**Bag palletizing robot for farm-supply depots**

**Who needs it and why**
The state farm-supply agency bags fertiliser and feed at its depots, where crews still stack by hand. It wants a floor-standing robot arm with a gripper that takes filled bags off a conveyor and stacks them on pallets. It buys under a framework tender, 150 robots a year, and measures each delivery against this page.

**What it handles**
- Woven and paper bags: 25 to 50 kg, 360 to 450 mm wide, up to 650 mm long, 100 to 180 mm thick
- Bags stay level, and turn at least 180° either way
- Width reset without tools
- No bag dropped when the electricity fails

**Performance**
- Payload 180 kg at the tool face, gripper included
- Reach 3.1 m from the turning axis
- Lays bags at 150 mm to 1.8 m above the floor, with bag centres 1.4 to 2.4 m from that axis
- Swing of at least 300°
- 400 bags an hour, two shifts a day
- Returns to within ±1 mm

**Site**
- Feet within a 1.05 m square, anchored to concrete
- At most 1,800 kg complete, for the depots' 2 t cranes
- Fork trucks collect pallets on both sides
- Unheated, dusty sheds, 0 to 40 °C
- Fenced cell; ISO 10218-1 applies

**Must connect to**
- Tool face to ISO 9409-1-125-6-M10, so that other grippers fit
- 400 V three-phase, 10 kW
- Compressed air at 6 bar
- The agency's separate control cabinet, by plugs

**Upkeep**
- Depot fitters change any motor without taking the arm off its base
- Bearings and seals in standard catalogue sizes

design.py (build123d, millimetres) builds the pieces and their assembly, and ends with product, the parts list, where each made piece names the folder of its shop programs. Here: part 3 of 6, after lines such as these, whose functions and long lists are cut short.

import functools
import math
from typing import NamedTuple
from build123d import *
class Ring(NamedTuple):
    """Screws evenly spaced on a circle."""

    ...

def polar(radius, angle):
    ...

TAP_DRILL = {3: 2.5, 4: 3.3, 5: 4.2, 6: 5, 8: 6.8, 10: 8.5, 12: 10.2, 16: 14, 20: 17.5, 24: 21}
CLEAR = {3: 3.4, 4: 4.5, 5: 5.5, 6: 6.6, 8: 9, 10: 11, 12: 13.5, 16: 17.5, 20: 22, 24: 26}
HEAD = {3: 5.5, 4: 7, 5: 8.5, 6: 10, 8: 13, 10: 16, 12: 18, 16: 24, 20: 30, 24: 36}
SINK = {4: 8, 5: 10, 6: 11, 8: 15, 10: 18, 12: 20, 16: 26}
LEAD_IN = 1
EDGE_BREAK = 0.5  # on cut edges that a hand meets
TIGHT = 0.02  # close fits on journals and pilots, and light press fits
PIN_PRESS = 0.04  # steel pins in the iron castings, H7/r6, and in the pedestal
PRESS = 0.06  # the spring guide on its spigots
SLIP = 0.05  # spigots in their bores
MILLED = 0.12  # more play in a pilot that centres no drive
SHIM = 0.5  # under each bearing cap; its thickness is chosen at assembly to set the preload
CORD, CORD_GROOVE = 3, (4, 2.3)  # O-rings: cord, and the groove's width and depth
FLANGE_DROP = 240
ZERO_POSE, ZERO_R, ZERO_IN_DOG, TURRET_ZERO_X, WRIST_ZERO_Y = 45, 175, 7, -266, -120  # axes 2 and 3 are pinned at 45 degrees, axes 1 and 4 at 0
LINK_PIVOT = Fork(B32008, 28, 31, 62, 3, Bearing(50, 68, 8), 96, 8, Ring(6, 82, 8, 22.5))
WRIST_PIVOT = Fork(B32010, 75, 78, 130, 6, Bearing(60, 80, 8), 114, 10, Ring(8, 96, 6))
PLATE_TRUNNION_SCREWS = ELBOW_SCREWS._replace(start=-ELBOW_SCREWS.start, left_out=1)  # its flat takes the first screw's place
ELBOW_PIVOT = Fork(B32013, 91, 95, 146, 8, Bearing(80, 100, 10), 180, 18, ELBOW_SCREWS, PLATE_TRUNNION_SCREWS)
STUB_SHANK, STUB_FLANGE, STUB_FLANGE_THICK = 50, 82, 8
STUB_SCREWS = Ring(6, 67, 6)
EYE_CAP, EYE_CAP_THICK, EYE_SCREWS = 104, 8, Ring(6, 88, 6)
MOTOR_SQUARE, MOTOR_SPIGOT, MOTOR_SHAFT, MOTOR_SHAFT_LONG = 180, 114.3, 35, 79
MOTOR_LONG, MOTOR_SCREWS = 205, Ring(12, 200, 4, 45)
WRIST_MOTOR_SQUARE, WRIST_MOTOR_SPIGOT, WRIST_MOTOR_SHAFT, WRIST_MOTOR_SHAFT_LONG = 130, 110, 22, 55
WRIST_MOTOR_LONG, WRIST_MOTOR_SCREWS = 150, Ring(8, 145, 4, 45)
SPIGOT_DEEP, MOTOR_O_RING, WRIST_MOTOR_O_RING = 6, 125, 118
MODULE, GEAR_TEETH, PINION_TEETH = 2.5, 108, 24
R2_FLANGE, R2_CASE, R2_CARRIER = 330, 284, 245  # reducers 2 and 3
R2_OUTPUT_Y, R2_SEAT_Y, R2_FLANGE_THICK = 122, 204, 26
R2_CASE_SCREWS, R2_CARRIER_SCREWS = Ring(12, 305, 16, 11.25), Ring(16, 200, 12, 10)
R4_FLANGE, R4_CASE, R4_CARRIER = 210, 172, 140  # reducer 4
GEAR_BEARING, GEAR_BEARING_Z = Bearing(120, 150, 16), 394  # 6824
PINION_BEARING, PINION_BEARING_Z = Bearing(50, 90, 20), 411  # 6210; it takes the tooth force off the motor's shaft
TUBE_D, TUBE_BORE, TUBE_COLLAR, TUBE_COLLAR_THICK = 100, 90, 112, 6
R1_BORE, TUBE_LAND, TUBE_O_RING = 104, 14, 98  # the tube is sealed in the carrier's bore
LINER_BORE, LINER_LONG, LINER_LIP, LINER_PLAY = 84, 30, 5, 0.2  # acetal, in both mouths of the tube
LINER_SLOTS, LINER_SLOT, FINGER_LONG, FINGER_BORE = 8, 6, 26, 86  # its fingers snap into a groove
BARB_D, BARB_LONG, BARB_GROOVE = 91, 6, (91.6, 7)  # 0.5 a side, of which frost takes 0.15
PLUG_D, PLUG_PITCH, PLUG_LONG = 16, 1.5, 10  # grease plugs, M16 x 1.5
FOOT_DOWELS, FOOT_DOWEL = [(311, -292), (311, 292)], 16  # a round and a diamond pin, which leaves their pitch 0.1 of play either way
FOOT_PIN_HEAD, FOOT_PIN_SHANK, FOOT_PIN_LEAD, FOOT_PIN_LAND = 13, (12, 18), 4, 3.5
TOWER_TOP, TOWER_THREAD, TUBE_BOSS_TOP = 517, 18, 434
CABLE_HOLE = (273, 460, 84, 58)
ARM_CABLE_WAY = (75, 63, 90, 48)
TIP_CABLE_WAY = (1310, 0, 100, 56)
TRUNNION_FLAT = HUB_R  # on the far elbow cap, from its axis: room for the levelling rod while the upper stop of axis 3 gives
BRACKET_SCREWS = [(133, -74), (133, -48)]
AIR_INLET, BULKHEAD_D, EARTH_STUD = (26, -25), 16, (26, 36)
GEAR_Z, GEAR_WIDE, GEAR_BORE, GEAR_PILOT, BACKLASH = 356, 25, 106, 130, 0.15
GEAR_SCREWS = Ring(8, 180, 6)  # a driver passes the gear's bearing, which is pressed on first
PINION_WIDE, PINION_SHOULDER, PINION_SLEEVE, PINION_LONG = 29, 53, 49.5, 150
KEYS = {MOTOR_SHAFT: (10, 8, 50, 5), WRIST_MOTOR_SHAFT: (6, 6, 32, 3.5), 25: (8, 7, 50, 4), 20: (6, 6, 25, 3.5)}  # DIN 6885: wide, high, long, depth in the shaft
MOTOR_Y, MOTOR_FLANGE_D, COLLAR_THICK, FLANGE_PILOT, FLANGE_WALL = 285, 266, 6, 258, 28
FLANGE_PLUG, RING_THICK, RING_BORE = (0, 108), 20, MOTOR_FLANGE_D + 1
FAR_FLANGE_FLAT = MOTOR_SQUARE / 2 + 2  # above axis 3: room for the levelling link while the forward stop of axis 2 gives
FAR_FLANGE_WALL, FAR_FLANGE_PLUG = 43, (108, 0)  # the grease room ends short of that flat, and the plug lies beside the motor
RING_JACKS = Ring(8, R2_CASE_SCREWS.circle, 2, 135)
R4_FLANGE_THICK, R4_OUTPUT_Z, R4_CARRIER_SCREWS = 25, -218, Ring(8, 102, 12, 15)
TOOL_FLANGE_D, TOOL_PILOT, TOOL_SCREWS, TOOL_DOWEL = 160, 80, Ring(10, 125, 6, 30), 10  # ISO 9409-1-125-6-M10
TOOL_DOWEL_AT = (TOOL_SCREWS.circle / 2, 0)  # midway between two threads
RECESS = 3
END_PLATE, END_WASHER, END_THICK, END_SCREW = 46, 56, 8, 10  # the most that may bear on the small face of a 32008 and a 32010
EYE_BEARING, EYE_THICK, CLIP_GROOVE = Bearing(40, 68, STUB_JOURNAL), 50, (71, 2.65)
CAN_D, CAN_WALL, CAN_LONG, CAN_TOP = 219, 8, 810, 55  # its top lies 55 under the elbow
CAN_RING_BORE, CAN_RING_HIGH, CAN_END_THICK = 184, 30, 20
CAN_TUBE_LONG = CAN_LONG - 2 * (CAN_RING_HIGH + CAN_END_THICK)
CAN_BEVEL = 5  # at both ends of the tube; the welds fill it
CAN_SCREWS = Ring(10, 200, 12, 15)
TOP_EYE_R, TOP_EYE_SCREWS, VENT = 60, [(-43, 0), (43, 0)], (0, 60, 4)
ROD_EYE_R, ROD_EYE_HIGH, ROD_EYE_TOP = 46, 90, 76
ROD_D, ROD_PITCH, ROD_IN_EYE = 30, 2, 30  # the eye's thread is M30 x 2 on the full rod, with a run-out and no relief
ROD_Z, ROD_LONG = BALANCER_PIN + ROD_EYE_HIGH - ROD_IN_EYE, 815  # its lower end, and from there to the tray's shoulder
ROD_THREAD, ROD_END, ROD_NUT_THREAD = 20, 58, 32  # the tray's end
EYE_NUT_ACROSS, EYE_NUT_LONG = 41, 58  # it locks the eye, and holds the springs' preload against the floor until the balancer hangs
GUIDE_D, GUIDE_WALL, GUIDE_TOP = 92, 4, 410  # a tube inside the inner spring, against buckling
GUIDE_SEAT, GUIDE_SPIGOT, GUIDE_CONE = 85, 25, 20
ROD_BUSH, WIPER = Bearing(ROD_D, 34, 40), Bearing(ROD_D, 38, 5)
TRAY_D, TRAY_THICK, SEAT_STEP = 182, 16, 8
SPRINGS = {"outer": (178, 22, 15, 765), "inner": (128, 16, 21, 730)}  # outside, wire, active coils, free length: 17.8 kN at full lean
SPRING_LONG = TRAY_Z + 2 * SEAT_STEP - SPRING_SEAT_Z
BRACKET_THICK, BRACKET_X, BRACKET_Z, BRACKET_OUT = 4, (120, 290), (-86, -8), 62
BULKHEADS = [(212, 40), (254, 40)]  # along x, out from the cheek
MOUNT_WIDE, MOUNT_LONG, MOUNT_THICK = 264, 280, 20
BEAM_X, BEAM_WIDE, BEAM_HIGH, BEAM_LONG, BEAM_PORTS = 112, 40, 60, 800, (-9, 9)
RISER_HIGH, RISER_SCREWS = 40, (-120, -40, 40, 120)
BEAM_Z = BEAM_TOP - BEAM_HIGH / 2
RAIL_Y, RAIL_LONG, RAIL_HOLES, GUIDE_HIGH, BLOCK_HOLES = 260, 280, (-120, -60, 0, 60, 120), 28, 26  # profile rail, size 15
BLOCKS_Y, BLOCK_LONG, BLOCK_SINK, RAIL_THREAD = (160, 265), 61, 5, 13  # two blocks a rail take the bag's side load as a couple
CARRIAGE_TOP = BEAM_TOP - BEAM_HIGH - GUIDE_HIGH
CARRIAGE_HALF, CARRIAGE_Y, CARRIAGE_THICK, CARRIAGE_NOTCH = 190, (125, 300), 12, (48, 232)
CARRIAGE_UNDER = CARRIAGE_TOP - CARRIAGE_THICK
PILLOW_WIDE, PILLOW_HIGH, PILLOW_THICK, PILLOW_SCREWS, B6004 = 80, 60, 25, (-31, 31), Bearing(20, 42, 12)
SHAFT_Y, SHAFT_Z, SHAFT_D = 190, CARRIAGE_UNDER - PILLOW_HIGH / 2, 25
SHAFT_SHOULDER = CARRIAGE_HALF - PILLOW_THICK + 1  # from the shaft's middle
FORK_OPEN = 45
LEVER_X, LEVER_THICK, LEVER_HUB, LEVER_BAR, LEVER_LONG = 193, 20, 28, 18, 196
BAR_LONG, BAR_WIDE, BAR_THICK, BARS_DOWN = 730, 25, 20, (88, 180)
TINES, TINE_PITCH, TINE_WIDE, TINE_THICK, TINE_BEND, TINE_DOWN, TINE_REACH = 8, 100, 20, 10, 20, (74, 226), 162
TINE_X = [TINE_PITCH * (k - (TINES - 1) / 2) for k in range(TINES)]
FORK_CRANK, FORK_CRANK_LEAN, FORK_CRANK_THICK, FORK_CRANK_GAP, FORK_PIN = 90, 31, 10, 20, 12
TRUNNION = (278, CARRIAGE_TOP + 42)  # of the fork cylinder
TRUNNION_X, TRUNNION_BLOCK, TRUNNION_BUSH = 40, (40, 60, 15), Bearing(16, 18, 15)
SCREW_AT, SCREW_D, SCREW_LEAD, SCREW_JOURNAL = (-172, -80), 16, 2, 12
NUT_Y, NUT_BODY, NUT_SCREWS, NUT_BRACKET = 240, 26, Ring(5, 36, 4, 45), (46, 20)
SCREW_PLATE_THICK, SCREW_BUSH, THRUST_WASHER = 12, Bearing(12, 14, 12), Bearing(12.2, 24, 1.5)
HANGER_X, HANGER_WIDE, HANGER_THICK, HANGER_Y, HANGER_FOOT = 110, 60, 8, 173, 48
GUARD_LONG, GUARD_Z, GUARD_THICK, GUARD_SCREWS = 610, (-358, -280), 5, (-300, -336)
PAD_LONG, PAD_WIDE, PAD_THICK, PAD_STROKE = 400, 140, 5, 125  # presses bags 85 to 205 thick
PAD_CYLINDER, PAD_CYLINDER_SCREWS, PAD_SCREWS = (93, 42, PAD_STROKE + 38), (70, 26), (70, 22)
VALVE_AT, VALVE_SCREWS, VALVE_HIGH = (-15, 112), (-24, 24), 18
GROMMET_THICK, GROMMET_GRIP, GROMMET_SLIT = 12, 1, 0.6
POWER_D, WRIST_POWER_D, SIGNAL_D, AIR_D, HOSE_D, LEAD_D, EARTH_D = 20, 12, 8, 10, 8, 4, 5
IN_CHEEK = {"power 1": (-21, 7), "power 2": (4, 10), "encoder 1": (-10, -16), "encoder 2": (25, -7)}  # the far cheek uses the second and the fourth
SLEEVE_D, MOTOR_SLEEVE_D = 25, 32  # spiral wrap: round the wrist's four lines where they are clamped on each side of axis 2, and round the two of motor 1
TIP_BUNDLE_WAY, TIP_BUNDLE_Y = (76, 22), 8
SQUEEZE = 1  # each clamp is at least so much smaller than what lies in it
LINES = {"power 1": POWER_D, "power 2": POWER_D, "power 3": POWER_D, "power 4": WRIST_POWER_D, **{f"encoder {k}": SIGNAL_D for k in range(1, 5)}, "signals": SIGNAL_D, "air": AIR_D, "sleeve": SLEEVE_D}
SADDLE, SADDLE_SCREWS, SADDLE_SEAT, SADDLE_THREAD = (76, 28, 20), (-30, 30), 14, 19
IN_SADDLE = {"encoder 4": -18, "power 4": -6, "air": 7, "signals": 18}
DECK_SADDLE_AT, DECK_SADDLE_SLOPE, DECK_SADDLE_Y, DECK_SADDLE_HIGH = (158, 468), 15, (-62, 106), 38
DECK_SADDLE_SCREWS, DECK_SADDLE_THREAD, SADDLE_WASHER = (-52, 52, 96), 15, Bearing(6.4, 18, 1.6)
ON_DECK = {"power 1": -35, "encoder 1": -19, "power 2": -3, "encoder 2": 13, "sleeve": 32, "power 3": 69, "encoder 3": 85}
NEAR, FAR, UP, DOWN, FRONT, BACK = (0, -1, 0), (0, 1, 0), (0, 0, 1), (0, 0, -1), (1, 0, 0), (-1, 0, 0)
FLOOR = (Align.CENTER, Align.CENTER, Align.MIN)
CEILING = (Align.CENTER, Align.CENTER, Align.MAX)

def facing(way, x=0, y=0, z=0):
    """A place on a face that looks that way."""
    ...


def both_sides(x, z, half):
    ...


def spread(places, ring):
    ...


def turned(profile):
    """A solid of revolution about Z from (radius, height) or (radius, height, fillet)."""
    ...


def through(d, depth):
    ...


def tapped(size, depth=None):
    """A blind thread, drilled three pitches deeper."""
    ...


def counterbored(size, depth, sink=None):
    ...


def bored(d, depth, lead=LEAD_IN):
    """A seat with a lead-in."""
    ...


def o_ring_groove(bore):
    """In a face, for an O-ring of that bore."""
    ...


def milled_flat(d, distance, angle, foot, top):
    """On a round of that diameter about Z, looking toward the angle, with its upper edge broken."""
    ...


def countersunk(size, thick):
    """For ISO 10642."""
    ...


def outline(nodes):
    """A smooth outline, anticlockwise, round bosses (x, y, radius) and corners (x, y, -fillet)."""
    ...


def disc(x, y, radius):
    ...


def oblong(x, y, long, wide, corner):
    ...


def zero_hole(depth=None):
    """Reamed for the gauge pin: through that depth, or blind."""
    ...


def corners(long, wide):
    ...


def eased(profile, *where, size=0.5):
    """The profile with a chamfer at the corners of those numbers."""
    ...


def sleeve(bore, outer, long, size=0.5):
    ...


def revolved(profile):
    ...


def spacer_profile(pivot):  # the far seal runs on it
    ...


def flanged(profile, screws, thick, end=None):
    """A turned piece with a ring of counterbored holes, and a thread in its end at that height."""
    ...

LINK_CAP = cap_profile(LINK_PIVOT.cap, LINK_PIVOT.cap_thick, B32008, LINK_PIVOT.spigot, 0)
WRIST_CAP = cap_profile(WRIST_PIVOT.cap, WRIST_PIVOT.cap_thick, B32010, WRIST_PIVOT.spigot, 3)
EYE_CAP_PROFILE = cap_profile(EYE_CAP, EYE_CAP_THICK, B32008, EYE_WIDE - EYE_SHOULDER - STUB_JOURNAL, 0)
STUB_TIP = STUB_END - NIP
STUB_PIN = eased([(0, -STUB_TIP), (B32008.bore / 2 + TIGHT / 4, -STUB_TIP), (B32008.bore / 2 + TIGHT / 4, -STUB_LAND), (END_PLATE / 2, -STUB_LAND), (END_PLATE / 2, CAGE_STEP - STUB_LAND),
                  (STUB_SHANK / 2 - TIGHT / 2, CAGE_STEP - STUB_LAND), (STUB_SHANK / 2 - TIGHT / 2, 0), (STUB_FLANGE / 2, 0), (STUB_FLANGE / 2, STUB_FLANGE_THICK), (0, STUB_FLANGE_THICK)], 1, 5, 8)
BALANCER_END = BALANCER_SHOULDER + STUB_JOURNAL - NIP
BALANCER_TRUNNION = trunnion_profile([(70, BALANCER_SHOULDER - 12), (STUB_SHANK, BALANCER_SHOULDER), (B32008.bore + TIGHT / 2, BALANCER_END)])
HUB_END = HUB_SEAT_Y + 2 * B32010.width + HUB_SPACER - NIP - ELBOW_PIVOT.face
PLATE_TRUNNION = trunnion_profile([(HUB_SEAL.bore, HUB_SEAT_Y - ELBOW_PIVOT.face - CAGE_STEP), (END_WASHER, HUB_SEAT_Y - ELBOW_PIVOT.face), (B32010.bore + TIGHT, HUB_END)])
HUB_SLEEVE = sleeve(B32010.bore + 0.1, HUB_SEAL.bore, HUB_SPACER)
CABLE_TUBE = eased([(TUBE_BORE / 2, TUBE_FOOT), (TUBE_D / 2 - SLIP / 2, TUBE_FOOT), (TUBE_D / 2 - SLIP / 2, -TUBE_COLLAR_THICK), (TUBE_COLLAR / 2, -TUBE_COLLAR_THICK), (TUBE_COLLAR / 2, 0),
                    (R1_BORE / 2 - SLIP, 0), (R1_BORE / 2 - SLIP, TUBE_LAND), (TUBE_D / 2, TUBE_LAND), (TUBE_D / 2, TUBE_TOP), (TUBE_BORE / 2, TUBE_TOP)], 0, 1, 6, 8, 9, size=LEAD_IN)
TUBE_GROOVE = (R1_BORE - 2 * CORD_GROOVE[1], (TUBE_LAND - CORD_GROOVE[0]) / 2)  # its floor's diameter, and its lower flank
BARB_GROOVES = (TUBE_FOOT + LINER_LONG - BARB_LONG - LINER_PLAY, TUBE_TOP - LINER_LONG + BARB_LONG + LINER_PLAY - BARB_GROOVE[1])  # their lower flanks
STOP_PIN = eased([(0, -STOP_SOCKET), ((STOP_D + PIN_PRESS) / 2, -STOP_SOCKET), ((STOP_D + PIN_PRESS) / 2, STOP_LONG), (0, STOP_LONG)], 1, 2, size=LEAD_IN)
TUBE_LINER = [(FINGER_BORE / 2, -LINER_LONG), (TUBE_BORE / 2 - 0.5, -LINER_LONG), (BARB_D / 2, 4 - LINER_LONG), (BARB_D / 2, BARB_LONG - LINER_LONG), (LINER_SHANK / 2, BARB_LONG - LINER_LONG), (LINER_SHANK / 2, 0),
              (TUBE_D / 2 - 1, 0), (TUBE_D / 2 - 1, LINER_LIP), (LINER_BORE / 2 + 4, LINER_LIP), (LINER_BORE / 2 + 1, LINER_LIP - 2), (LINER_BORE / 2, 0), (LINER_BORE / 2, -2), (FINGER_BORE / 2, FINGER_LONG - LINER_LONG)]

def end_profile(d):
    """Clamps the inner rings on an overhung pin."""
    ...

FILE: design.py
def make_wrist_spacer():
    return revolved(spacer_profile(WRIST_PIVOT))


def make_elbow_spacer():
    return revolved(spacer_profile(ELBOW_PIVOT))


def make_hub_spacer():
    return revolved(HUB_SLEEVE)


def make_link_cap():
    return flanged(LINK_CAP, LINK_PIVOT.screws, LINK_PIVOT.cap_thick)


def make_wrist_cap():
    return flanged(WRIST_CAP, WRIST_PIVOT.screws, WRIST_PIVOT.cap_thick)


def make_eye_cap():
    return flanged(EYE_CAP_PROFILE, EYE_SCREWS, EYE_CAP_THICK)


def make_flanged_pin():
    return flanged(STUB_PIN, STUB_SCREWS, STUB_FLANGE_THICK, -STUB_TIP)


def make_balancer_trunnion():
    return flanged(BALANCER_TRUNNION, ELBOW_PIVOT.screws, ELBOW_PIVOT.cap_thick, BALANCER_END)


def make_plate_trunnion():
    with BuildPart() as trunnion:
        add(flanged(PLATE_TRUNNION, PLATE_TRUNNION_SCREWS, ELBOW_PIVOT.cap_thick, HUB_END))
        milled_flat(ELBOW_PIVOT.cap, TRUNNION_FLAT, PLATE_TRUNNION_SCREWS.start, 0, ELBOW_PIVOT.cap_thick)
    return trunnion.part


def make_end_plate():
    return revolved(end_profile(END_PLATE))


def make_end_washer():
    return revolved(end_profile(END_WASHER))


def make_cable_tube():
    with BuildPart() as tube:
        add(turned(CABLE_TUBE))
        add(ring(TUBE_GROOVE[0], R1_BORE, CORD_GROOVE[0]).moved(Pos(0, 0, TUBE_GROOVE[1])), mode=Mode.SUBTRACT)
        with Locations(*[(0, 0, z) for z in BARB_GROOVES]):
            Cylinder(BARB_GROOVE[0] / 2, BARB_GROOVE[1], align=FLOOR, mode=Mode.SUBTRACT)
    return tube.part


def make_stop_pin():
    """The peak torque of axis 1 bends it at 170 MPa. From 8 kN m it yields, and takes the 6.3 kJ of arm, load and rotor at full speed and reach in bending by 45 degrees; then it is changed."""
    return revolved(STOP_PIN)


def make_tube_liner():
    with BuildPart() as liner:
        add(turned(TUBE_LINER))
        with Locations((0, 0, -LINER_LONG)):
            with PolarLocations(TUBE_BORE / 2, LINER_SLOTS):
                Box(12, LINER_SLOT, FINGER_LONG, align=FLOOR, mode=Mode.SUBTRACT)
    return liner.part


# ======================================================================== Gears, flanges and rings of the drives
def tip_radius(teeth):
    return MODULE * (teeth + 2) / 2


def tooth_gaps(teeth, z0, z1):
    """What the hob takes out: involute flanks, 20 degrees, a tooth on the X axis."""
    pitch, pressure = MODULE * teeth / 2, math.radians(20)
    base, root, tip = pitch * math.cos(pressure), pitch - 1.25 * MODULE, tip_radius(teeth) + 0.3

    def flank(r, side):
        roll = math.acos(min(base / r, 1))
        half = (math.pi * MODULE / 2 + BACKLASH) / (2 * pitch) + math.tan(roll) - roll - math.tan(pressure) + pressure
        return polar(r, 180 / teeth + side * math.degrees(half))

    low = max(base, root + 0.4 * MODULE)
    with BuildPart() as gaps:
        with BuildSketch(Plane.XY.offset(z0)):
            with BuildLine():
                for side in (-1, 1):
                    Line(flank(root, side * 0.8), flank(low, side))
                    ThreePointArc(flank(low, side), flank((low + tip) / 2, side), flank(tip, side))
                Line(flank(root, -0.8), flank(root, 0.8))
                Line(flank(tip, -1), flank(tip, 1))
            make_face()
        extrude(amount=z1 - z0)
    with PolarLocations(0, teeth):
        add(gaps.part, mode=Mode.SUBTRACT)


def keyway_reach(shaft):
    """From the axis to the floor of a hub's keyway."""
    return shaft / 2 - KEYS[shaft][3] + KEYS[shaft][1] + 0.3


def hub_keyway(shaft, z0, z1):
    with Locations((0, 0, z0)):
        Box(keyway_reach(shaft), KEYS[shaft][0], z1 - z0, align=(Align.MIN, Align.CENTER, Align.MIN), mode=Mode.SUBTRACT)


def key_shape(shaft):
    """A parallel key along Z, lying in a shaft about Z on its +X side."""
    wide, high, long, deep = KEYS[shaft]
    with BuildPart() as key:
        with BuildSketch(Plane.YZ.offset(shaft / 2 - deep)):
            SlotOverall(long, wide, rotation=90)
        extrude(amount=high)
    return key.part


GEAR_SEAT = GEAR_BEARING_Z - GEAR_Z
GEAR_HIGH, GEAR_JOURNAL = GEAR_SEAT + GEAR_BEARING.width, GEAR_BEARING.bore + TIGHT
CENTRE_GEAR = eased([(GEAR_BORE / 2, 4), (GEAR_PILOT / 2, 4), (GEAR_PILOT / 2, 0), (tip_radius(GEAR_TEETH), 0), (tip_radius(GEAR_TEETH), GEAR_WIDE), (GEAR_BEARING.bore / 2 + 4, GEAR_WIDE),
                     (GEAR_BEARING.bore / 2 + 4, GEAR_SEAT), (GEAR_JOURNAL / 2, GEAR_SEAT), (GEAR_JOURNAL / 2, GEAR_HIGH), (GEAR_BORE / 2, GEAR_HIGH)], 2, 8)
PINION_Z = GEAR_Z - 2
PINION_FLOOR = TOWER_TOP - MOTOR_SHAFT_LONG - PINION_Z  # where the motor's shaft ends
PINION_SINK = PINION_FLOOR - 20
PINION_SEAT, PINION_JOURNAL = PINION_BEARING_Z - PINION_Z, PINION_BEARING.bore + TIGHT
PINION = eased([(SINK[10] / 2, 0), (tip_radius(PINION_TEETH), 0), (tip_radius(PINION_TEETH), PINION_WIDE), (PINION_SHOULDER / 2, PINION_WIDE), (PINION_SHOULDER / 2, PINION_SEAT),
                (PINION_JOURNAL / 2, PINION_SEAT), (PINION_JOURNAL / 2, PINION_SEAT + PINION_BEARING.width), (PINION_SLEEVE / 2, PINION_SEAT + PINION_BEARING.width + 1), (PINION_SLEEVE / 2, PINION_LONG),
                (MOTOR_SHAFT / 2, PINION_LONG), (MOTOR_SHAFT / 2, PINION_FLOOR), (CLEAR[10] / 2, PINION_FLOOR), (CLEAR[10] / 2, PINION_SINK), (SINK[10] / 2, PINION_SINK)], 8, 9)


def make_centre_gear():
    with BuildPart() as gear:
        add(turned(CENTRE_GEAR))
        tooth_gaps(GEAR_TEETH, 0, GEAR_WIDE)
        with Locations(*spread([Pos(0, 0, GEAR_WIDE)], GEAR_SCREWS)):
            through(CLEAR[GEAR_SCREWS.size], GEAR_WIDE)
    return gear.part


def make_pinion():
    with BuildPart() as pinion:
        add(turned(PINION))
        tooth_gaps(PINION_TEETH, 0, PINION_WIDE)
        hub_keyway(MOTOR_SHAFT, PINION_FLOOR + 4, PINION_LONG)
    return pinion.part


FLANGE_Y = R2_SEAT_Y + R2_FLANGE_THICK  # the reducer's outer face
FLANGE_HIGH = MOTOR_Y - FLANGE_Y
FLANGE_ROOM = 240
FAR_FLANGE_STEP = COLLAR_THICK + RING_THICK  # the flat ends flush with the ring
STEP_BREAK = 82  # degrees of the step's rim that are broken: the chamfer mill stays clear of the flat


def motor_flange_profile(wall):
    return eased([(FLANGE_ROOM / 2, -5), (FLANGE_PILOT / 2 - SLIP / 2, -5), (FLANGE_PILOT / 2 - SLIP / 2, 0), (R2_FLANGE / 2, 0), (R2_FLANGE / 2, COLLAR_THICK), (MOTOR_FLANGE_D / 2, COLLAR_THICK),
                  (MOTOR_FLANGE_D / 2, FLANGE_HIGH), (MOTOR_SPIGOT / 2, FLANGE_HIGH), (MOTOR_SPIGOT / 2, FLANGE_HIGH - wall), (FLANGE_ROOM / 2, FLANGE_HIGH - wall)], 1, 6, 7, size=LEAD_IN)


def plug_hole(depth, sunk=0):
    """A grease way, tapped for its plug."""
    through(PLUG_D, sunk + PLUG_LONG + 3)
    through(PLUG_D - PLUG_PITCH, depth)


def motor_flange(wall, plug):
    """The reducer's sixteen screws go through its collar, which lies under the steel ring."""
    with BuildPart() as flange:
        add(turned(motor_flange_profile(wall)))
        with Locations(*spread([Pos(0, 0, COLLAR_THICK)], R2_CASE_SCREWS)):
            through(CLEAR[R2_CASE_SCREWS.size], COLLAR_THICK)
        with Locations(*spread([Pos(0, 0, FLANGE_HIGH)], MOTOR_SCREWS)):
            tapped(MOTOR_SCREWS.size, 18)
        with Locations((*plug, FLANGE_HIGH)):
            plug_hole(wall)
        with Locations((0, 0, FLANGE_HIGH)):
            o_ring_groove(MOTOR_O_RING)
    return flange.part


def make_motor_flange():
    return motor_flange(FLANGE_WALL, FLANGE_PLUG)


def make_far_motor_flange():
    with BuildPart() as flange:
        add(motor_flange(FAR_FLANGE_WALL, FAR_FLANGE_PLUG))
        milled_flat(MOTOR_FLANGE_D, FAR_FLANGE_FLAT, 90, FAR_FLANGE_STEP, FLANGE_HIGH)
        with BuildSketch(Plane.XZ.rotated((0, 0, 90 - STEP_BREAK / 2))):
            with Locations((MOTOR_FLANGE_D / 2, FAR_FLANGE_STEP)):
                RegularPolygon(EDGE_BREAK, 4)
        revolve(axis=Axis.Z, revolution_arc=STEP_BREAK, mode=Mode.SUBTRACT)
    return flange.part


def reducer_ring_blank():
    with BuildSketch() as blank:
        Circle(R2_FLANGE / 2)
        Circle(RING_BORE / 2, mode=Mode.SUBTRACT)
    return blank.face()


def make_reducer_ring():
    with BuildPart() as ring:
        extrude(reducer_ring_blank(), amount=RING_THICK)
        chamfer(ring.edges().group_by(Axis.Z)[-1], EDGE_BREAK)
        with Locations(*spread([Pos(0, 0, RING_THICK)], R2_CASE_SCREWS)):
            counterbored(R2_CASE_SCREWS.size, RING_THICK)
            bored(SINK[R2_CASE_SCREWS.size], LEAD_IN, EDGE_BREAK)
        with Locations(*spread([Pos(0, 0, RING_THICK)], RING_JACKS)):
            through(RING_JACKS.size, RING_THICK)
    return ring.part


TOOL_FLANGE_HIGH = FLANGE_DROP + R4_OUTPUT_Z
TOOL_FLANGE = eased([(0, 6), (TOOL_PILOT / 2, 6), (TOOL_PILOT / 2, 0), (TOOL_FLANGE_D / 2 - SLIP / 2, 0), (TOOL_FLANGE_D / 2 - SLIP / 2, TOOL_FLANGE_HIGH + RECESS), (R4_CARRIER / 2, TOOL_FLANGE_HIGH + RECESS),
                     (R4_CARRIER / 2, TOOL_FLANGE_HIGH), (0, TOOL_FLANGE_HIGH)], 2, 3, 4, 5)


def make_tool_flange():
    with BuildPart() as flange:
        add(turned(TOOL_FLANGE))
        with Locations(*[facing(DOWN, x, y) for x, y in R4_CARRIER_SCREWS.points()]):
            counterbored(R4_CARRIER_SCREWS.size, TOOL_FLANGE_HIGH)
        with Locations(*[facing(DOWN, x, y) for x, y in TOOL_SCREWS.points()]):
            through(TOOL_SCREWS.size, TOOL_FLANGE_HIGH)
        with Locations(facing(DOWN, *TOOL_DOWEL_AT)):
            through(TOOL_DOWEL, TOOL_FLANGE_HIGH)
    return flange.part


# ======================================================================== Balancer
OUTER_SEAT, INNER_SEAT = (SPRINGS[k][0] / 2 - SPRINGS[k][1] - 1 for k in ("outer", "inner"))  # radii that centre the springs
CAN_RING = sleeve(CAN_RING_BORE, CAN_D, CAN_RING_HIGH, LEAD_IN)
CAN_TUBE = eased([(CAN_D / 2 - CAN_WALL, 0), (CAN_D / 2, 0), (CAN_D / 2, CAN_TUBE_LONG), (CAN_D / 2 - CAN_WALL, CAN_TUBE_LONG)], 1, 2, size=CAN_BEVEL)  # its bevels and the rings' faces make the welds' vees
CAN_PILOT = CAN_RING_BORE / 2 - 0.1
CAN_LID = eased([(0, -4), (CAN_PILOT, -4), (CAN_PILOT, 0), (CAN_D / 2, 0), (CAN_D / 2, CAN_END_THICK), (0, CAN_END_THICK)], 1, 3, 4, size=LEAD_IN)
GUIDE_FOOT, GUIDE_HEAD = 2 * SEAT_STEP, GUIDE_TOP - GUIDE_CONE  # the tube's ends, above the floor
GUIDE_LONG, GUIDE_PLUG = GUIDE_HEAD - GUIDE_FOOT, (GUIDE_SEAT + PRESS) / 2
WIPER_SEAT = WIPER.width + 3  # it lies so deep that the rod's thread never reaches it
CAN_FLOOR = eased([(WIPER.outer / 2, -CAN_END_THICK), (CAN_D / 2, -CAN_END_THICK), (CAN_D / 2, 0), (OUTER_SEAT, 0), (OUTER_SEAT, SEAT_STEP), (INNER_SEAT, SEAT_STEP), (INNER_SEAT, GUIDE_FOOT), (GUIDE_PLUG, GUIDE_FOOT),
                   (GUIDE_PLUG, GUIDE_FOOT + GUIDE_SPIGOT), (ROD_BUSH.outer / 2, GUIDE_FOOT + GUIDE_SPIGOT), (ROD_BUSH.outer / 2, WIPER_SEAT - CAN_END_THICK), (WIPER.outer / 2, WIPER_SEAT - CAN_END_THICK)], 1, 2, 3, 8, 9, size=LEAD_IN)
GUIDE_TUBE = eased([(GUIDE_SEAT / 2, 0), (GUIDE_D / 2, 0), (GUIDE_D / 2, GUIDE_LONG), (GUIDE_SEAT / 2, GUIDE_LONG), (GUIDE_SEAT / 2, GUIDE_LONG - GUIDE_SPIGOT - 1), (GUIDE_D / 2 - GUIDE_WALL, GUIDE_LONG - GUIDE_SPIGOT - 2),
                    (GUIDE_D / 2 - GUIDE_WALL, GUIDE_SPIGOT + 2), (GUIDE_SEAT / 2, GUIDE_SPIGOT + 1)], 0, 3)
ROD_GUIDE = eased([(ROD_BUSH.outer / 2, -GUIDE_SPIGOT), (GUIDE_PLUG, -GUIDE_SPIGOT), (GUIDE_PLUG, 0), (GUIDE_D / 2, 0), (GUIDE_D / 2, 4), (GUIDE_D / 2 - 5, GUIDE_CONE), (ROD_BUSH.outer / 2, GUIDE_CONE)], 0, 1, 6, size=LEAD_IN)  # the coils slide over its cone
TRAY_HIGH = 2 * SEAT_STEP + TRAY_THICK
SPRING_TRAY = eased([(ROD_THREAD / 2 + 0.25, 0), (INNER_SEAT, 0), (INNER_SEAT, SEAT_STEP), (OUTER_SEAT, SEAT_STEP), (OUTER_SEAT, 2 * SEAT_STEP), (TRAY_D / 2, 2 * SEAT_STEP), (TRAY_D / 2, TRAY_HIGH), (ROD_THREAD / 2 + 0.25, TRAY_HIGH)], 1, 3, 6, size=LEAD_IN)
ROD_BLANK = eased([(0, 0), (ROD_D / 2, 0), (ROD_D / 2, ROD_LONG), (ROD_THREAD / 2, ROD_LONG), (ROD_THREAD / 2, ROD_LONG + ROD_END), (0, ROD_LONG + ROD_END)], 1, 2, 4, size=1.5)
ROD_EYE_THREAD = ROD_IN_EYE + EYE_NUT_LONG + 2


def make_can_tube():
    return revolved(CAN_TUBE)


def make_can_ring():
    with BuildPart() as ring:
        add(turned(CAN_RING))
        with Locations(*spread([Pos(0, 0, CAN_RING_HIGH)], CAN_SCREWS)):
            tapped(CAN_SCREWS.size)
    return ring.part


def make_can_lid():
    with BuildPart() as lid:
        add(turned(CAN_LID))
        with Locations(*spread([Pos(0, 0, CAN_END_THICK)], CAN_SCREWS)):
            counterbored(CAN_SCREWS.size, CAN_END_THICK, 7)
        with Locations(*[(x, y, CAN_END_THICK) for x, y in TOP_EYE_SCREWS]):
            through(CLEAR[12], CAN_END_THICK + 4)
        with Locations((*VENT[:2], CAN_END_THICK)):
            through(VENT[2], CAN_END_THICK + 4)
    return lid.part


def make_can_floor():
    with BuildPart() as floor:
        add(turned(CAN_FLOOR))
        with Locations(*spread([Location()], CAN_SCREWS)):
            through(CLEAR[CAN_SCREWS.size], CAN_END_THICK)
    return floor.part


def make_guide_tube():
    return revolved(GUIDE_TUBE)


def make_rod_guide():
    """The head of the guide tube, with the upper of the rod's two bushes."""
    return revolved(ROD_GUIDE)


def make_eye_nut():
    return nut(ROD_D, EYE_NUT_ACROSS, EYE_NUT_LONG)


def make_spring_tray():
    return revolved(SPRING_TRAY)


def make_balancer_rod():
    return revolved(ROD_BLANK)


def spring_tube(which, long):
    outer, wire = SPRINGS[which][:2]
    with BuildPart() as spring:
        Cylinder(outer / 2, long, align=FLOOR)
        Cylinder(outer / 2 - wire, long, align=FLOOR, mode=Mode.SUBTRACT)
    return spring.part


def make_outer_spring():
    return spring_tube("outer", SPRING_LONG)


def make_inner_spring():
    return spring_tube("inner", SPRING_LONG - 2 * SEAT_STEP)


def top_eye_outline():
    return outline([(0, 0, TOP_EYE_R), (-TOP_EYE_R, -CAN_TOP, -2), (TOP_EYE_R, -CAN_TOP, -2)])


def rod_eye_outline():
    return outline([(0, 0, ROD_EYE_R), (ROD_EYE_TOP / 2, ROD_EYE_HIGH, -4), (-ROD_EYE_TOP / 2, ROD_EYE_HIGH, -4)])


EYE_SEAT = EYE_THICK / 2 + EYE_BEARING.width / 2  # from the front to the bearing's shoulder


def balancer_eye(face):
    """The bearing stands between a shoulder and a circlip."""
    extrude(face, amount=EYE_THICK / 2, both=True)
    with Locations((0, 0, EYE_THICK / 2)):
        bored(EYE_BEARING.outer, EYE_SEAT)
        through(EYE_BEARING.outer - 6, EYE_THICK)
    with Locations((0, 0, EYE_BEARING.width / 2 + CLIP_GROOVE[1])):
        through(*CLIP_GROOVE)


def make_top_eye():
    with BuildPart() as eye:
        balancer_eye(top_eye_outline())
        with Locations(*[facing(NEAR, x, -CAN_TOP) for x, _ in TOP_EYE_SCREWS]):
            tapped(12)
    return eye.part


def make_rod_eye():
    with BuildPart() as eye:
        balancer_eye(rod_eye_outline())
        with Locations(facing(FAR, y=ROD_EYE_HIGH)):
            through(ROD_D, ROD_IN_EYE + 4)
            through(ROD_D - ROD_PITCH, ROD_IN_EYE + 4 + 3 * ROD_PITCH)
    return eye.part


# ======================================================================== Bent sheet
def angle_section(first, second, thick):
    """An angle with its outer corner on the origin, legs along X and Y, bent round one and a half thicknesses."""
    with BuildSketch() as section:
        Polygon((0, 0), (first, 0), (first, thick), (thick, thick), (thick, second), (0, second), align=None)
        fillet(section.vertices().sort_by_distance((0, 0, 0))[0], 2.5 * thick)
        fillet(section.vertices().sort_by_distance((thick, thick, 0))[0], 1.5 * thick)
    return section.face()


BRACKET_HIGH, BRACKET_LONG = BRACKET_Z[1] - BRACKET_Z[0], BRACKET_X[1] - BRACKET_X[0]
BRACKET_CUT = (62, 50)  # the wall's free corner
BRACKET_NOSE = 40  # the shelf's rear corner


def make_hose_bracket():
    """Its wall lies on z = 0 and reaches along Y; its shelf rises along Z."""
    with BuildPart() as bracket:
        extrude(Plane.YZ * angle_section(BRACKET_HIGH, BRACKET_OUT, BRACKET_THICK), amount=-BRACKET_LONG, dir=FRONT)
        with BuildSketch():
            Polygon((-BRACKET_LONG, BRACKET_HIGH - BRACKET_CUT[1]), (BRACKET_CUT[0] - BRACKET_LONG, BRACKET_HIGH), (-BRACKET_LONG, BRACKET_HIGH), align=None)
            with Locations(*[(BRACKET_X[0] - x, BRACKET_Z[1] - z) for x, z in BRACKET_SCREWS]):
                Circle(CLEAR[6] / 2)
        extrude(amount=BRACKET_THICK, mode=Mode.SUBTRACT)
        with BuildSketch(Plane.XZ):
            Polygon((0, BRACKET_OUT), (-BRACKET_NOSE, BRACKET_OUT), (0, BRACKET_OUT - BRACKET_NOSE), align=None)
            with Locations(*[(BRACKET_X[0] - x, out) for x, out in BULKHEADS]):
                Circle(BULKHEAD_D / 2 + 0.25)
        extrude(amount=-BRACKET_THICK, mode=Mode.SUBTRACT)
    return bracket.part


HANGER_LONG = CARRIAGE_UNDER - GUARD_Z[0] - 8
HANGER_HOLES = [(x, HANGER_FOOT - 12) for x in (-20, 20)]


def make_hanger():
    """Its leg lies on z = 0 and reaches along Y; its foot rises along Z."""
    with BuildPart() as hanger:
        extrude(Plane.YZ * angle_section(HANGER_LONG, HANGER_FOOT, HANGER_THICK), amount=HANGER_WIDE / 2, both=True)
        with Locations(*[(0, CARRIAGE_UNDER - z, HANGER_THICK) for z in GUARD_SCREWS]):
            through(5, HANGER_THICK)
        with Locations(*[facing(NEAR, x, 0, z) for x, z in HANGER_HOLES]):
            through(CLEAR[6], HANGER_THICK)
    return hanger.part


# ======================================================================== Gripper
RISER_HOLES = [(x, y) for x in (-BEAM_X, BEAM_X) for y in RISER_SCREWS]
VALVE_HOLES = [(VALVE_AT[0] + x, VALVE_AT[1]) for x in VALVE_SCREWS]


def mount_plate_blank():
    return oblong(0, 0, MOUNT_WIDE, MOUNT_LONG, 3)


def make_mount_plate():
    with BuildPart() as plate:
        extrude(Plane.XY.offset(RECESS) * mount_plate_blank(), amount=-MOUNT_THICK)
        with Locations((0, 0, RECESS)):
            bored(TOOL_FLANGE_D + MILLED, RECESS, 0.5)
        with Locations(*TOOL_SCREWS.points()):
            through(CLEAR[TOOL_SCREWS.size], MOUNT_THICK)
        with Locations(TOOL_DOWEL_AT):
            through(TOOL_DOWEL, MOUNT_THICK)
        with Locations((0, WRIST_ZERO_Y, RECESS)):
            zero_hole(MOUNT_THICK)
        with Locations(*corners(*PAD_CYLINDER_SCREWS)):
            counterbored(6, MOUNT_THICK)
        with Locations(*[(x, y, RECESS) for x, y in RISER_HOLES]):
            through(CLEAR[6], MOUNT_THICK)
        with Locations(*[(x, y, RECESS) for x, y in VALVE_HOLES]):
            tapped(4)
    return plate.part


def make_riser():
    with BuildPart() as riser:
        Box(BEAM_WIDE, MOUNT_LONG, RISER_HIGH)
        with Locations(*[(0, y, RISER_HIGH / 2) for y in RISER_SCREWS]):
            through(CLEAR[6], RISER_HIGH)
    return riser.part


def beam_section():
    """An extrusion with a spine to tap into, two screw ports, and a T-slot in each flank."""
    with BuildSketch() as section:
        RectangleRounded(BEAM_WIDE, BEAM_HIGH, 2)
        with Locations(*corners(23, 38)):
            RectangleRounded(11, 14, 1, mode=Mode.SUBTRACT)
        with Locations(*corners(23, 0)[::2]):
            RectangleRounded(9, 16, 1, mode=Mode.SUBTRACT)
        with Locations(*corners(BEAM_WIDE, 0)[::2]):
            Rectangle(10, 8, mode=Mode.SUBTRACT)
        with Locations(*[(0, z) for z in BEAM_PORTS]):
            Circle(TAP_DRILL[6] / 2, mode=Mode.SUBTRACT)
    return section.face()


RAIL_SCREWS = [side * RAIL_Y + y for side in (-1, 1) for y in RAIL_HOLES]
PORT_THREAD = 18


def make_beam():
    with BuildPart() as part:
        extrude(Plane.XZ * beam_section(), amount=BEAM_LONG / 2, both=True)
        with Locations(*[(0, y, BEAM_HIGH / 2) for y in RISER_SCREWS]):
            tapped(6)
        with Locations(*[facing(DOWN, 0, y, -BEAM_HIGH / 2) for y in RAIL_SCREWS]):
            tapped(4, RAIL_THREAD)
        with Locations(*[place for z in BEAM_PORTS for place in both_sides(0, z, BEAM_LONG / 2)]):
            through(6, PORT_THREAD)
    return part.part


BLOCK_SCREWS = [(side * BEAM_X + x, block_y + y) for side in (-1, 1) for block_y in BLOCKS_Y for x, y in corners(BLOCK_HOLES, BLOCK_HOLES)]
PILLOW_X = CARRIAGE_HALF - PILLOW_THICK / 2
PILLOW_HOLES = [(side * PILLOW_X, SHAFT_Y + y) for side in (-1, 1) for y in PILLOW_SCREWS]
TRUNNION_SCREWS = (-11, 11)
TRUNNION_HOLES = [(side * (TRUNNION_X + TRUNNION_BLOCK[2] / 2), TRUNNION[0] + y) for side in (-1, 1) for y in TRUNNION_SCREWS]
NUT_BRACKET_SCREWS = (-11, 11)
NUT_BRACKET_HOLES = [(side * SCREW_AT[0] + x, NUT_Y + NUT_BRACKET[1] / 2) for side in (1, -1) for x in NUT_BRACKET_SCREWS]
HANGER_SCREWS = [(side * HANGER_X + x, HANGER_Y - y) for side in (-1, 1) for x, y in HANGER_HOLES]


def carriage_blank():
    with BuildSketch() as blank:
        with Locations((0, sum(CARRIAGE_Y) / 2)):
            RectangleRounded(2 * CARRIAGE_HALF, CARRIAGE_Y[1] - CARRIAGE_Y[0], 3)
        with Locations((0, CARRIAGE_Y[0])):  # the crank swings in it
            RectangleRounded(CARRIAGE_NOTCH[0], 2 * (CARRIAGE_NOTCH[1] - CARRIAGE_Y[0]), 8, mode=Mode.SUBTRACT)
    return blank.face()


def make_carriage():
    with BuildPart() as plate:
        extrude(carriage_blank(), amount=-CARRIAGE_THICK)
        chamfer(plate.edges().filter_by(Axis.Z, reverse=True), EDGE_BREAK)
        with Locations(*[facing(DOWN, x, y, -CARRIAGE_THICK) for x, y in BLOCK_SCREWS]):
            counterbored(4, CARRIAGE_THICK, BLOCK_SINK)
        for d, holes in ((CLEAR[8], PILLOW_HOLES), (CLEAR[6], TRUNNION_HOLES + NUT_BRACKET_HOLES), (6, HANGER_SCREWS)):
            with Locations(*holes):
                through(d, CARRIAGE_THICK)
    return plate.part

def make_pillow_block():
    """The bearing goes in from +Z; the face at +Y is screwed to the carriage."""
    with BuildPart() as pillow:
        Box(PILLOW_WIDE, PILLOW_HIGH, PILLOW_THICK, align=CEILING)
        bored(B6004.outer, B6004.width + 1)
        through(B6004.outer - 5, PILLOW_THICK)
        with Locations(*[facing(FAR, x, PILLOW_HIGH / 2, -PILLOW_THICK / 2) for x in PILLOW_SCREWS]):
            tapped(8)
    return pillow.part


def make_trunnion_block():
    wide, high, thick = TRUNNION_BLOCK
    with BuildPart() as part:
        with Locations((0, high / 2)):
            Box(wide, high, thick, align=CEILING)
        with Locations((0, TRUNNION[1] - CARRIAGE_TOP)):
            bored(TRUNNION_BUSH.outer, thick, 0.5)
        with Locations(*[facing(NEAR, x, 0, -thick / 2) for x in TRUNNION_SCREWS]):
            tapped(6)
    return part.part


NUT_HIGH = SCREW_AT[1] - CARRIAGE_TOP


def nut_bracket_blank():
    with BuildSketch() as blank:
        add(outline([(0, 0, NUT_BRACKET[0] / 2 + 1), (-NUT_BRACKET[0] / 2, -NUT_HIGH, -2), (NUT_BRACKET[0] / 2, -NUT_HIGH, -2)]))
        Circle(NUT_BODY / 2 + 0.3, mode=Mode.SUBTRACT)
    return blank.face()


def make_nut_bracket():
    thick = NUT_BRACKET[1]
    with BuildPart() as bracket:
        extrude(nut_bracket_blank(), amount=thick)
        with Locations(*spread([Pos(0, 0, thick)], NUT_SCREWS)):
            tapped(NUT_SCREWS.size)
        with Locations(*[facing(NEAR, x, -NUT_HIGH, thick / 2) for x in NUT_BRACKET_SCREWS]):
            tapped(6)
    return bracket.part


SCREW_OFFSET = (SCREW_AT[0] + BEAM_X, SCREW_AT[1] - BEAM_Z)  # the lead screw, from the beam's middle


def screw_plate_blank():
    return outline([(*SCREW_OFFSET, 24), (-8, -BEAM_HIGH / 2, -10), (BEAM_WIDE / 2, -BEAM_HIGH / 2, -6), (BEAM_WIDE / 2, BEAM_HIGH / 2, -6)])


def make_screw_plate():
    with BuildPart() as plate:
        extrude(screw_plate_blank(), amount=SCREW_PLATE_THICK)
        with Locations((*SCREW_OFFSET, SCREW_PLATE_THICK)):
            through(SCREW_BUSH.outer, SCREW_PLATE_THICK)
        with Locations(*[(0, z, SCREW_PLATE_THICK) for z in BEAM_PORTS]):
            through(CLEAR[6], SCREW_PLATE_THICK)
    return plate.part


SHAFT_HALF = LEVER_X + LEVER_THICK + 6
SHAFT_JOURNAL = B6004.bore - TIGHT / 2
FORK_SHAFT = eased([(0, -SHAFT_HALF), (SHAFT_JOURNAL / 2, -SHAFT_HALF), (SHAFT_JOURNAL / 2, -SHAFT_SHOULDER), (SHAFT_D / 2 - TIGHT, -SHAFT_SHOULDER), (SHAFT_D / 2 - TIGHT, SHAFT_SHOULDER),
                    (SHAFT_JOURNAL / 2, SHAFT_SHOULDER), (SHAFT_JOURNAL / 2, SHAFT_HALF), (0, SHAFT_HALF)], 1, 3, 4, 6)
SHAFT_KEYS = [(SHAFT_D, 0), (B6004.bore, -LEVER_X - LEVER_THICK / 2), (B6004.bore, LEVER_X + LEVER_THICK / 2)]
FORK_CRANK_ANGLE = FORK_OPEN - FORK_CRANK_LEAN  # how far the crank leans out when the fork is shut


def make_fork_shaft():
    with BuildPart() as shaft:
        add(turned(FORK_SHAFT))
        for d, z in SHAFT_KEYS:
            add(key_shape(d).moved(Pos(0, 0, z)), mode=Mode.SUBTRACT)
    return shaft.part


# Lever and crank are drawn with the fork shut: X points outward, Y up, and the keyways lie toward X.
LEVER_IN = TINE_THICK + BAR_THICK
CRANK_PIN = polar(FORK_CRANK, 90 - FORK_CRANK_ANGLE)
CRANK_HUB = 25


def fork_lever_blank():
    out = LEVER_IN + LEVER_BAR
    return outline([(0, 0, LEVER_HUB), (LEVER_IN, -58, -14), (LEVER_IN, -LEVER_LONG, -2), (out, -LEVER_LONG, -2), (out, -14, -40)])


def make_fork_lever():
    with BuildPart() as lever:
        extrude(fork_lever_blank(), amount=LEVER_THICK)
        with Locations((0, 0, LEVER_THICK)):
            through(B6004.bore, LEVER_THICK)
        hub_keyway(B6004.bore, 0, LEVER_THICK)
        with Locations(*[facing(FRONT, LEVER_IN + LEVER_BAR, -down, LEVER_THICK / 2) for down in BARS_DOWN]):
            through(CLEAR[8], LEVER_BAR)
        with Locations(facing(BACK, -LEVER_HUB, 0, LEVER_THICK / 2)):
            through(6, LEVER_HUB - 5)
    return lever.part


def fork_crank_blank():
    return outline([(0, 0, CRANK_HUB), (*CRANK_PIN, 14)])


def make_fork_crank():
    with BuildPart() as crank:
        extrude(fork_crank_blank(), amount=FORK_CRANK_THICK)
        with Locations((0, 0, FORK_CRANK_THICK)):
            through(SHAFT_D, FORK_CRANK_THICK)
        hub_keyway(SHAFT_D, 0, FORK_CRANK_THICK)
        with Locations((*CRANK_PIN, FORK_CRANK_THICK)):
            through(FORK_PIN, FORK_CRANK_THICK)
        with Locations(facing(NEAR, 0, -CRANK_HUB, FORK_CRANK_THICK / 2)):
            through(5, CRANK_HUB - 5)
    return crank.part


LEVER_SCREWS = (-LEVER_X - LEVER_THICK / 2, LEVER_X + LEVER_THICK / 2)


def make_tine_bar():
    with BuildPart() as bar:
        Box(BAR_LONG, BAR_WIDE, BAR_THICK, align=CEILING)
        with Locations(*[(x, 0) for x in TINE_X]):
            counterbored(6, BAR_THICK, 9)
            bored(SINK[6], LEAD_IN, EDGE_BREAK)
        with Locations(*[(x, 0) for x in LEVER_SCREWS]):
            through(8, BAR_THICK)
    return bar.part


def make_tine():
    middle, foot = TINE_THICK / 2, -TINE_DOWN[1]
    with BuildPart() as tine:
        with BuildLine() as path:
            FilletPolyline((middle, -TINE_DOWN[0]), (middle, foot), (-TINE_REACH, foot), radius=TINE_BEND)
        with BuildSketch(Plane((middle, -TINE_DOWN[0], 0), x_dir=FRONT, z_dir=NEAR)):
            Rectangle(TINE_THICK, TINE_WIDE)
        sweep(path=path.line)
        with Locations(*[facing(FRONT, TINE_THICK, -down) for down in BARS_DOWN]):
            through(6, TINE_THICK)
    return tine.part


GUARD_HOLES = [(x, z) for x in (-HANGER_X, HANGER_X) for z in GUARD_SCREWS]


def guard_blank():
    return oblong(0, sum(GUARD_Z) / 2, GUARD_LONG, GUARD_Z[1] - GUARD_Z[0], 4)


def make_side_guard():
    """Its screws are sunk on the bag's side."""
    with BuildPart() as guard:
        extrude(guard_blank(), amount=GUARD_THICK)
        chamfer(guard.edges().filter_by(Axis.Z, reverse=True), EDGE_BREAK)
        with Locations(*[(x, z, GUARD_THICK) for x, z in GUARD_HOLES]):
            countersunk(5, GUARD_THICK)
    return guard.part


def pad_blank():
    return oblong(0, 0, PAD_LONG, PAD_WIDE, 30)


def make_pad():
    with BuildPart() as pad:
        extrude(pad_blank(), amount=PAD_THICK)
        chamfer(pad.edges().filter_by(Axis.Z, reverse=True), EDGE_BREAK)
        with Locations(*[facing(DOWN, x, y) for x, y in corners(*PAD_SCREWS)]):
            countersunk(6, PAD_THICK)
    return pad.part


# ======================================================================== Grommets and cable saddles
def grommet_blank(long, wide, ways):
    """Fills a cast cable way of that size. ways: (face, the way that its slit runs to the rim, in degrees)."""
    with BuildSketch() as blank:
        SlotOverall(long + 2 * GROMMET_GRIP, wide + 2 * GROMMET_GRIP)
        for face, slit in ways:
            add(face, mode=Mode.SUBTRACT)
            with Locations(face.center()):
                Rectangle(long, GROMMET_SLIT, slit, (Align.MIN, Align.CENTER), mode=Mode.SUBTRACT)
    return blank.face()


def cheek_grommet_blank():
    ways = [(disc(x, z, (POWER_D if "power" in name else SIGNAL_D) / 2 - 0.25), math.copysign(90, z)) for name, (x, z) in IN_CHEEK.items()]
    return grommet_blank(CABLE_HOLE[2] - 2, CABLE_HOLE[3] - 2, ways)


def arm_grommet_blank():
    return grommet_blank(*ARM_CABLE_WAY[2:], [(disc(0, 0, (SLEEVE_D - SQUEEZE) / 2), 90)])


def tip_grommet_blank():
    return grommet_blank(*TIP_CABLE_WAY[2:], [(oblong(0, TIP_BUNDLE_Y, *TIP_BUNDLE_WAY, 4), -90)])


def grommet(blank):
    with BuildPart() as part:
        extrude(blank, amount=GROMMET_THICK)
    return part.part


def make_cheek_grommet():
    return grommet(cheek_grommet_blank())


def make_arm_grommet():
    return grommet(arm_grommet_blank())


def make_tip_grommet():
    return grommet(tip_grommet_blank())


def saddle_blank(ends, high, lines):
    """Its feet stand on y = 0; each groove is shallower than its line, and presses that against the casting."""
    with BuildSketch() as blank:
        add(outline([(ends[0], 0, -1), (ends[1], 0, -1), (ends[1], high, -4), (ends[0], high, -4)]))
        for name, x in lines.items():
            with Locations((x, 0)):
                SlotOverall(2 * (LINES[name] - SQUEEZE), LINES[name], rotation=90, mode=Mode.SUBTRACT)
    return blank.face()


def cable_saddle_blank():
    return saddle_blank((-SADDLE[0] / 2, SADDLE[0] / 2), SADDLE[1], IN_SADDLE)


def deck_saddle_blank():
    return saddle_blank(DECK_SADDLE_Y, DECK_SADDLE_HIGH, ON_DECK)


def make_deck_saddle():
    with BuildPart() as saddle:
        extrude(deck_saddle_blank(), amount=SADDLE[2])
        with Locations(*[facing(NEAR, x, 0, SADDLE[2] / 2) for x in DECK_SADDLE_SCREWS]):
            through(CLEAR[6], DECK_SADDLE_HIGH)
    return saddle.part


def make_cable_saddle():
    with BuildPart() as saddle:
        extrude(cable_saddle_blank(), amount=SADDLE[2])
        with Locations(*[facing(NEAR, x, 0, SADDLE[2] / 2) for x in SADDLE_SCREWS]):
            tapped(6, SADDLE_THREAD)
    return saddle.part


# ======================================================================== Bought parts
def hexagon(across, z0, z1, mode=Mode.ADD):
    with BuildSketch() as section:
        RegularPolygon(across / 2, 6, major_radius=False)
    extrude(Plane.XY.offset(z0) * section.face(), amount=z1 - z0, mode=mode)


@functools.cache
def cap_screw(size, long):
    """ISO 4762."""
    r, head = size / 2, HEAD[size] / 2
    with BuildPart() as screw:
        add(turned([(0, -long), (r - 0.5, -long), (r, 0.5 - long), (r, 0), (head, 0), (head, 0.9 * size), (head - 0.1 * size, size), (0, size)]))
        hexagon(round(0.83 * size), 0.45 * size, size, Mode.SUBTRACT)
    return screw.part


def countersunk_screw(size, long):
    """ISO 10642."""
    with BuildPart() as screw:
        add(turned([(0, -long), (size / 2, -long), (size / 2, -0.62 * size), (1.12 * size, 0), (0, 0)]))
        hexagon(round(0.62 * size), -0.4 * size, 0, Mode.SUBTRACT)
    return screw.part


def set_screw(size, long):
    with BuildPart() as screw:
        Cylinder(size / 2, long, align=CEILING)
        hexagon(size / 2, -0.4 * long, 0, Mode.SUBTRACT)
    return screw.part


def nut(size, across, high):
    with BuildPart() as part:
        hexagon(across, 0, high)
        Cylinder(size / 2, high, align=FLOOR, mode=Mode.SUBTRACT)
    return part.part


def lock_nut(size, across, body, high):
    """ISO 7040."""
    with BuildPart() as part:
        hexagon(across, 0, body)
        add(turned([(0, 0), (across / 2, 0), (0.58 * across, 0.1 * body), (0.58 * across, 0.9 * body), (across / 2, body), (0, body)]), mode=Mode.INTERSECT)
        add(turned([(0, body), (0.47 * across, body), (0.4 * across, high), (0, high)]))
        Cylinder(size / 2, high, align=FLOOR, mode=Mode.SUBTRACT)
    return part.part


def ring(bore, outer, high):
    return revolved([(bore / 2, 0), (outer / 2, 0), (outer / 2, high), (bore / 2, high)])


def shim(bore, outer):
    """DIN 988."""
    return ring(bore, outer - 0.2, SHIM)


def dowel(d, long):
    """ISO 2338."""
    return revolved(eased([(0, 0), (d / 2, 0), (d / 2, long), (0, long)], 1, 2, size=d / 10))


def locating_pin(diamond):
    """Its head stands on z = 0 and has a lead of 15 degrees; a diamond one bears only on two lands, toward +X and -X."""
    (shank, deep), r = FOOT_PIN_SHANK, (FOOT_DOWEL - SLIP) / 2
    tip = r - FOOT_PIN_LEAD * math.tan(math.radians(15))
    with BuildPart() as pin:
        add(turned(eased([(0, -deep), ((shank + PIN_PRESS) / 2, -deep), ((shank + PIN_PRESS) / 2, 0), (r, 0), (r, FOOT_PIN_HEAD - FOOT_PIN_LEAD), (tip, FOOT_PIN_HEAD), (0, FOOT_PIN_HEAD)], 1, size=LEAD_IN)))
        if diamond:
            with BuildSketch():
                Circle(r + 1)
                Polygon(*[(way * x, way * y) for way in (1, -1) for x, y in ((r, -FOOT_PIN_LAND / 2), (r, FOOT_PIN_LAND / 2), (0, shank / 2 + 0.5))], align=None, mode=Mode.SUBTRACT)
            extrude(amount=FOOT_PIN_HEAD, mode=Mode.SUBTRACT)
    return pin.part


def raceway(bearing, z):
    """A taper roller bearing's outer raceway, at that height above the outer ring's back."""
    return bearing.outer / 2 - 0.46 * (bearing.outer - bearing.bore) / 2 + z * math.tan(math.radians(14))


def taper_outer(bearing):
    wide = 0.76 * bearing.width
    return revolved([(raceway(bearing, 0), 0), (bearing.outer / 2 - 0.7, 0), (bearing.outer / 2, 0.7), (bearing.outer / 2, wide), (raceway(bearing, wide), wide)])


def taper_inner(bearing):
    bore, wide, low, high = bearing.bore / 2, bearing.width, 0.1 * bearing.width, 0.76 * bearing.width
    return revolved([(bore, 0), (bore + 4, 0), (bore + 4, low), (raceway(bearing, low) - 0.03, low), (raceway(bearing, high) - 0.03, high), (bore + 7.5, high + 1), (bore + 7.5, wide), (bore + 0.7, wide), (bore, wide - 0.7)])


def race(bearing, outer):
    wide, depth = bearing.width, (bearing.outer - bearing.bore) / 2
    lip, play = bearing.bore / 2 + 0.3 * depth, 0.03 * outer
    track = [(lip + 0.4 * depth * outer, 0), (lip + 0.4 * depth * outer, 0.25 * wide - play), (lip + 0.5 * depth + play, 0.25 * wide - play), (lip + 0.5 * depth + play, 0.75 * wide + play),
             (lip + 0.4 * depth * outer, 0.75 * wide + play), (lip + 0.4 * depth * outer, wide)]
    back = (bearing.outer if outer else bearing.bore) / 2
    return revolved(eased([*track, (back, wide), (back, 0)], 6, 7, size=0.6))


def lip_seal(seal):
    """DIN 3760 A; its lip is drawn as it bears on the shaft."""
    bore, outer, wide = seal.bore / 2, seal.outer / 2, seal.width
    return revolved([(bore + 1, 0), (outer, 0), (outer, wide), (outer - 1.6, wide), (outer - 1.6, 1.8), (bore + 2.6, 1.8), (bore + 2.6, wide - 1), (bore + 0.6, wide - 1), (bore, wide - 2), (bore, wide - 2.6), (bore + 1, wide - 4)])


def circlip():
    """DIN 472, 68 x 2.5."""
    with BuildPart() as clip:
        add(ring(62.5, CLIP_GROOVE[0], 2.5))
        with Locations((0, 34)):
            Box(8, 12, 10, mode=Mode.SUBTRACT)
    return clip.part


def o_ring(bore, cord):
    with BuildPart() as part:
        Torus((bore + cord) / 2, cord / 2)
    return part.part


class Servo(NamedTuple):
    """An AC servo motor: its flange on z = 0, its shaft toward -Z, its sockets toward -Y."""

    square: float
    spigot: float
    shaft: float
    shaft_long: float
    long: float
    screws: Ring
    flange: float
    power: float  # thread of the power socket

    def sockets(self):
        """The ends of the power and the encoder socket."""
        return facing(NEAR, -0.1 * self.square, -self.square / 2 - 16, self.long - 42), facing(NEAR, 0, -0.34 * self.square - 20, self.long + 20)

    def rotor(self):
        """Shaft, magnet drum, brake disc and encoder disc, as (radius, from, to)."""
        r, long = self.shaft / 2, self.long
        return [(r + 3, -4, 30), (0.26 * self.square, 30, long - 62), (r, long - 62, long - 40), (0.3 * self.square, long - 40, long - 32), (r * 0.6, long - 32, long + 18), (0.14 * self.square, long + 18, long + 21)]


LARGE_SERVO = Servo(MOTOR_SQUARE, MOTOR_SPIGOT, MOTOR_SHAFT, MOTOR_SHAFT_LONG, MOTOR_LONG, MOTOR_SCREWS, 20, 32)
SMALL_SERVO = Servo(WRIST_MOTOR_SQUARE, WRIST_MOTOR_SPIGOT, WRIST_MOTOR_SHAFT, WRIST_MOTOR_SHAFT_LONG, WRIST_MOTOR_LONG, WRIST_MOTOR_SCREWS, 12, 22)
ENCODER_SOCKET, ENCODER_HIGH, COUPLING = 20, 42, 10  # no power plug fits an encoder's socket
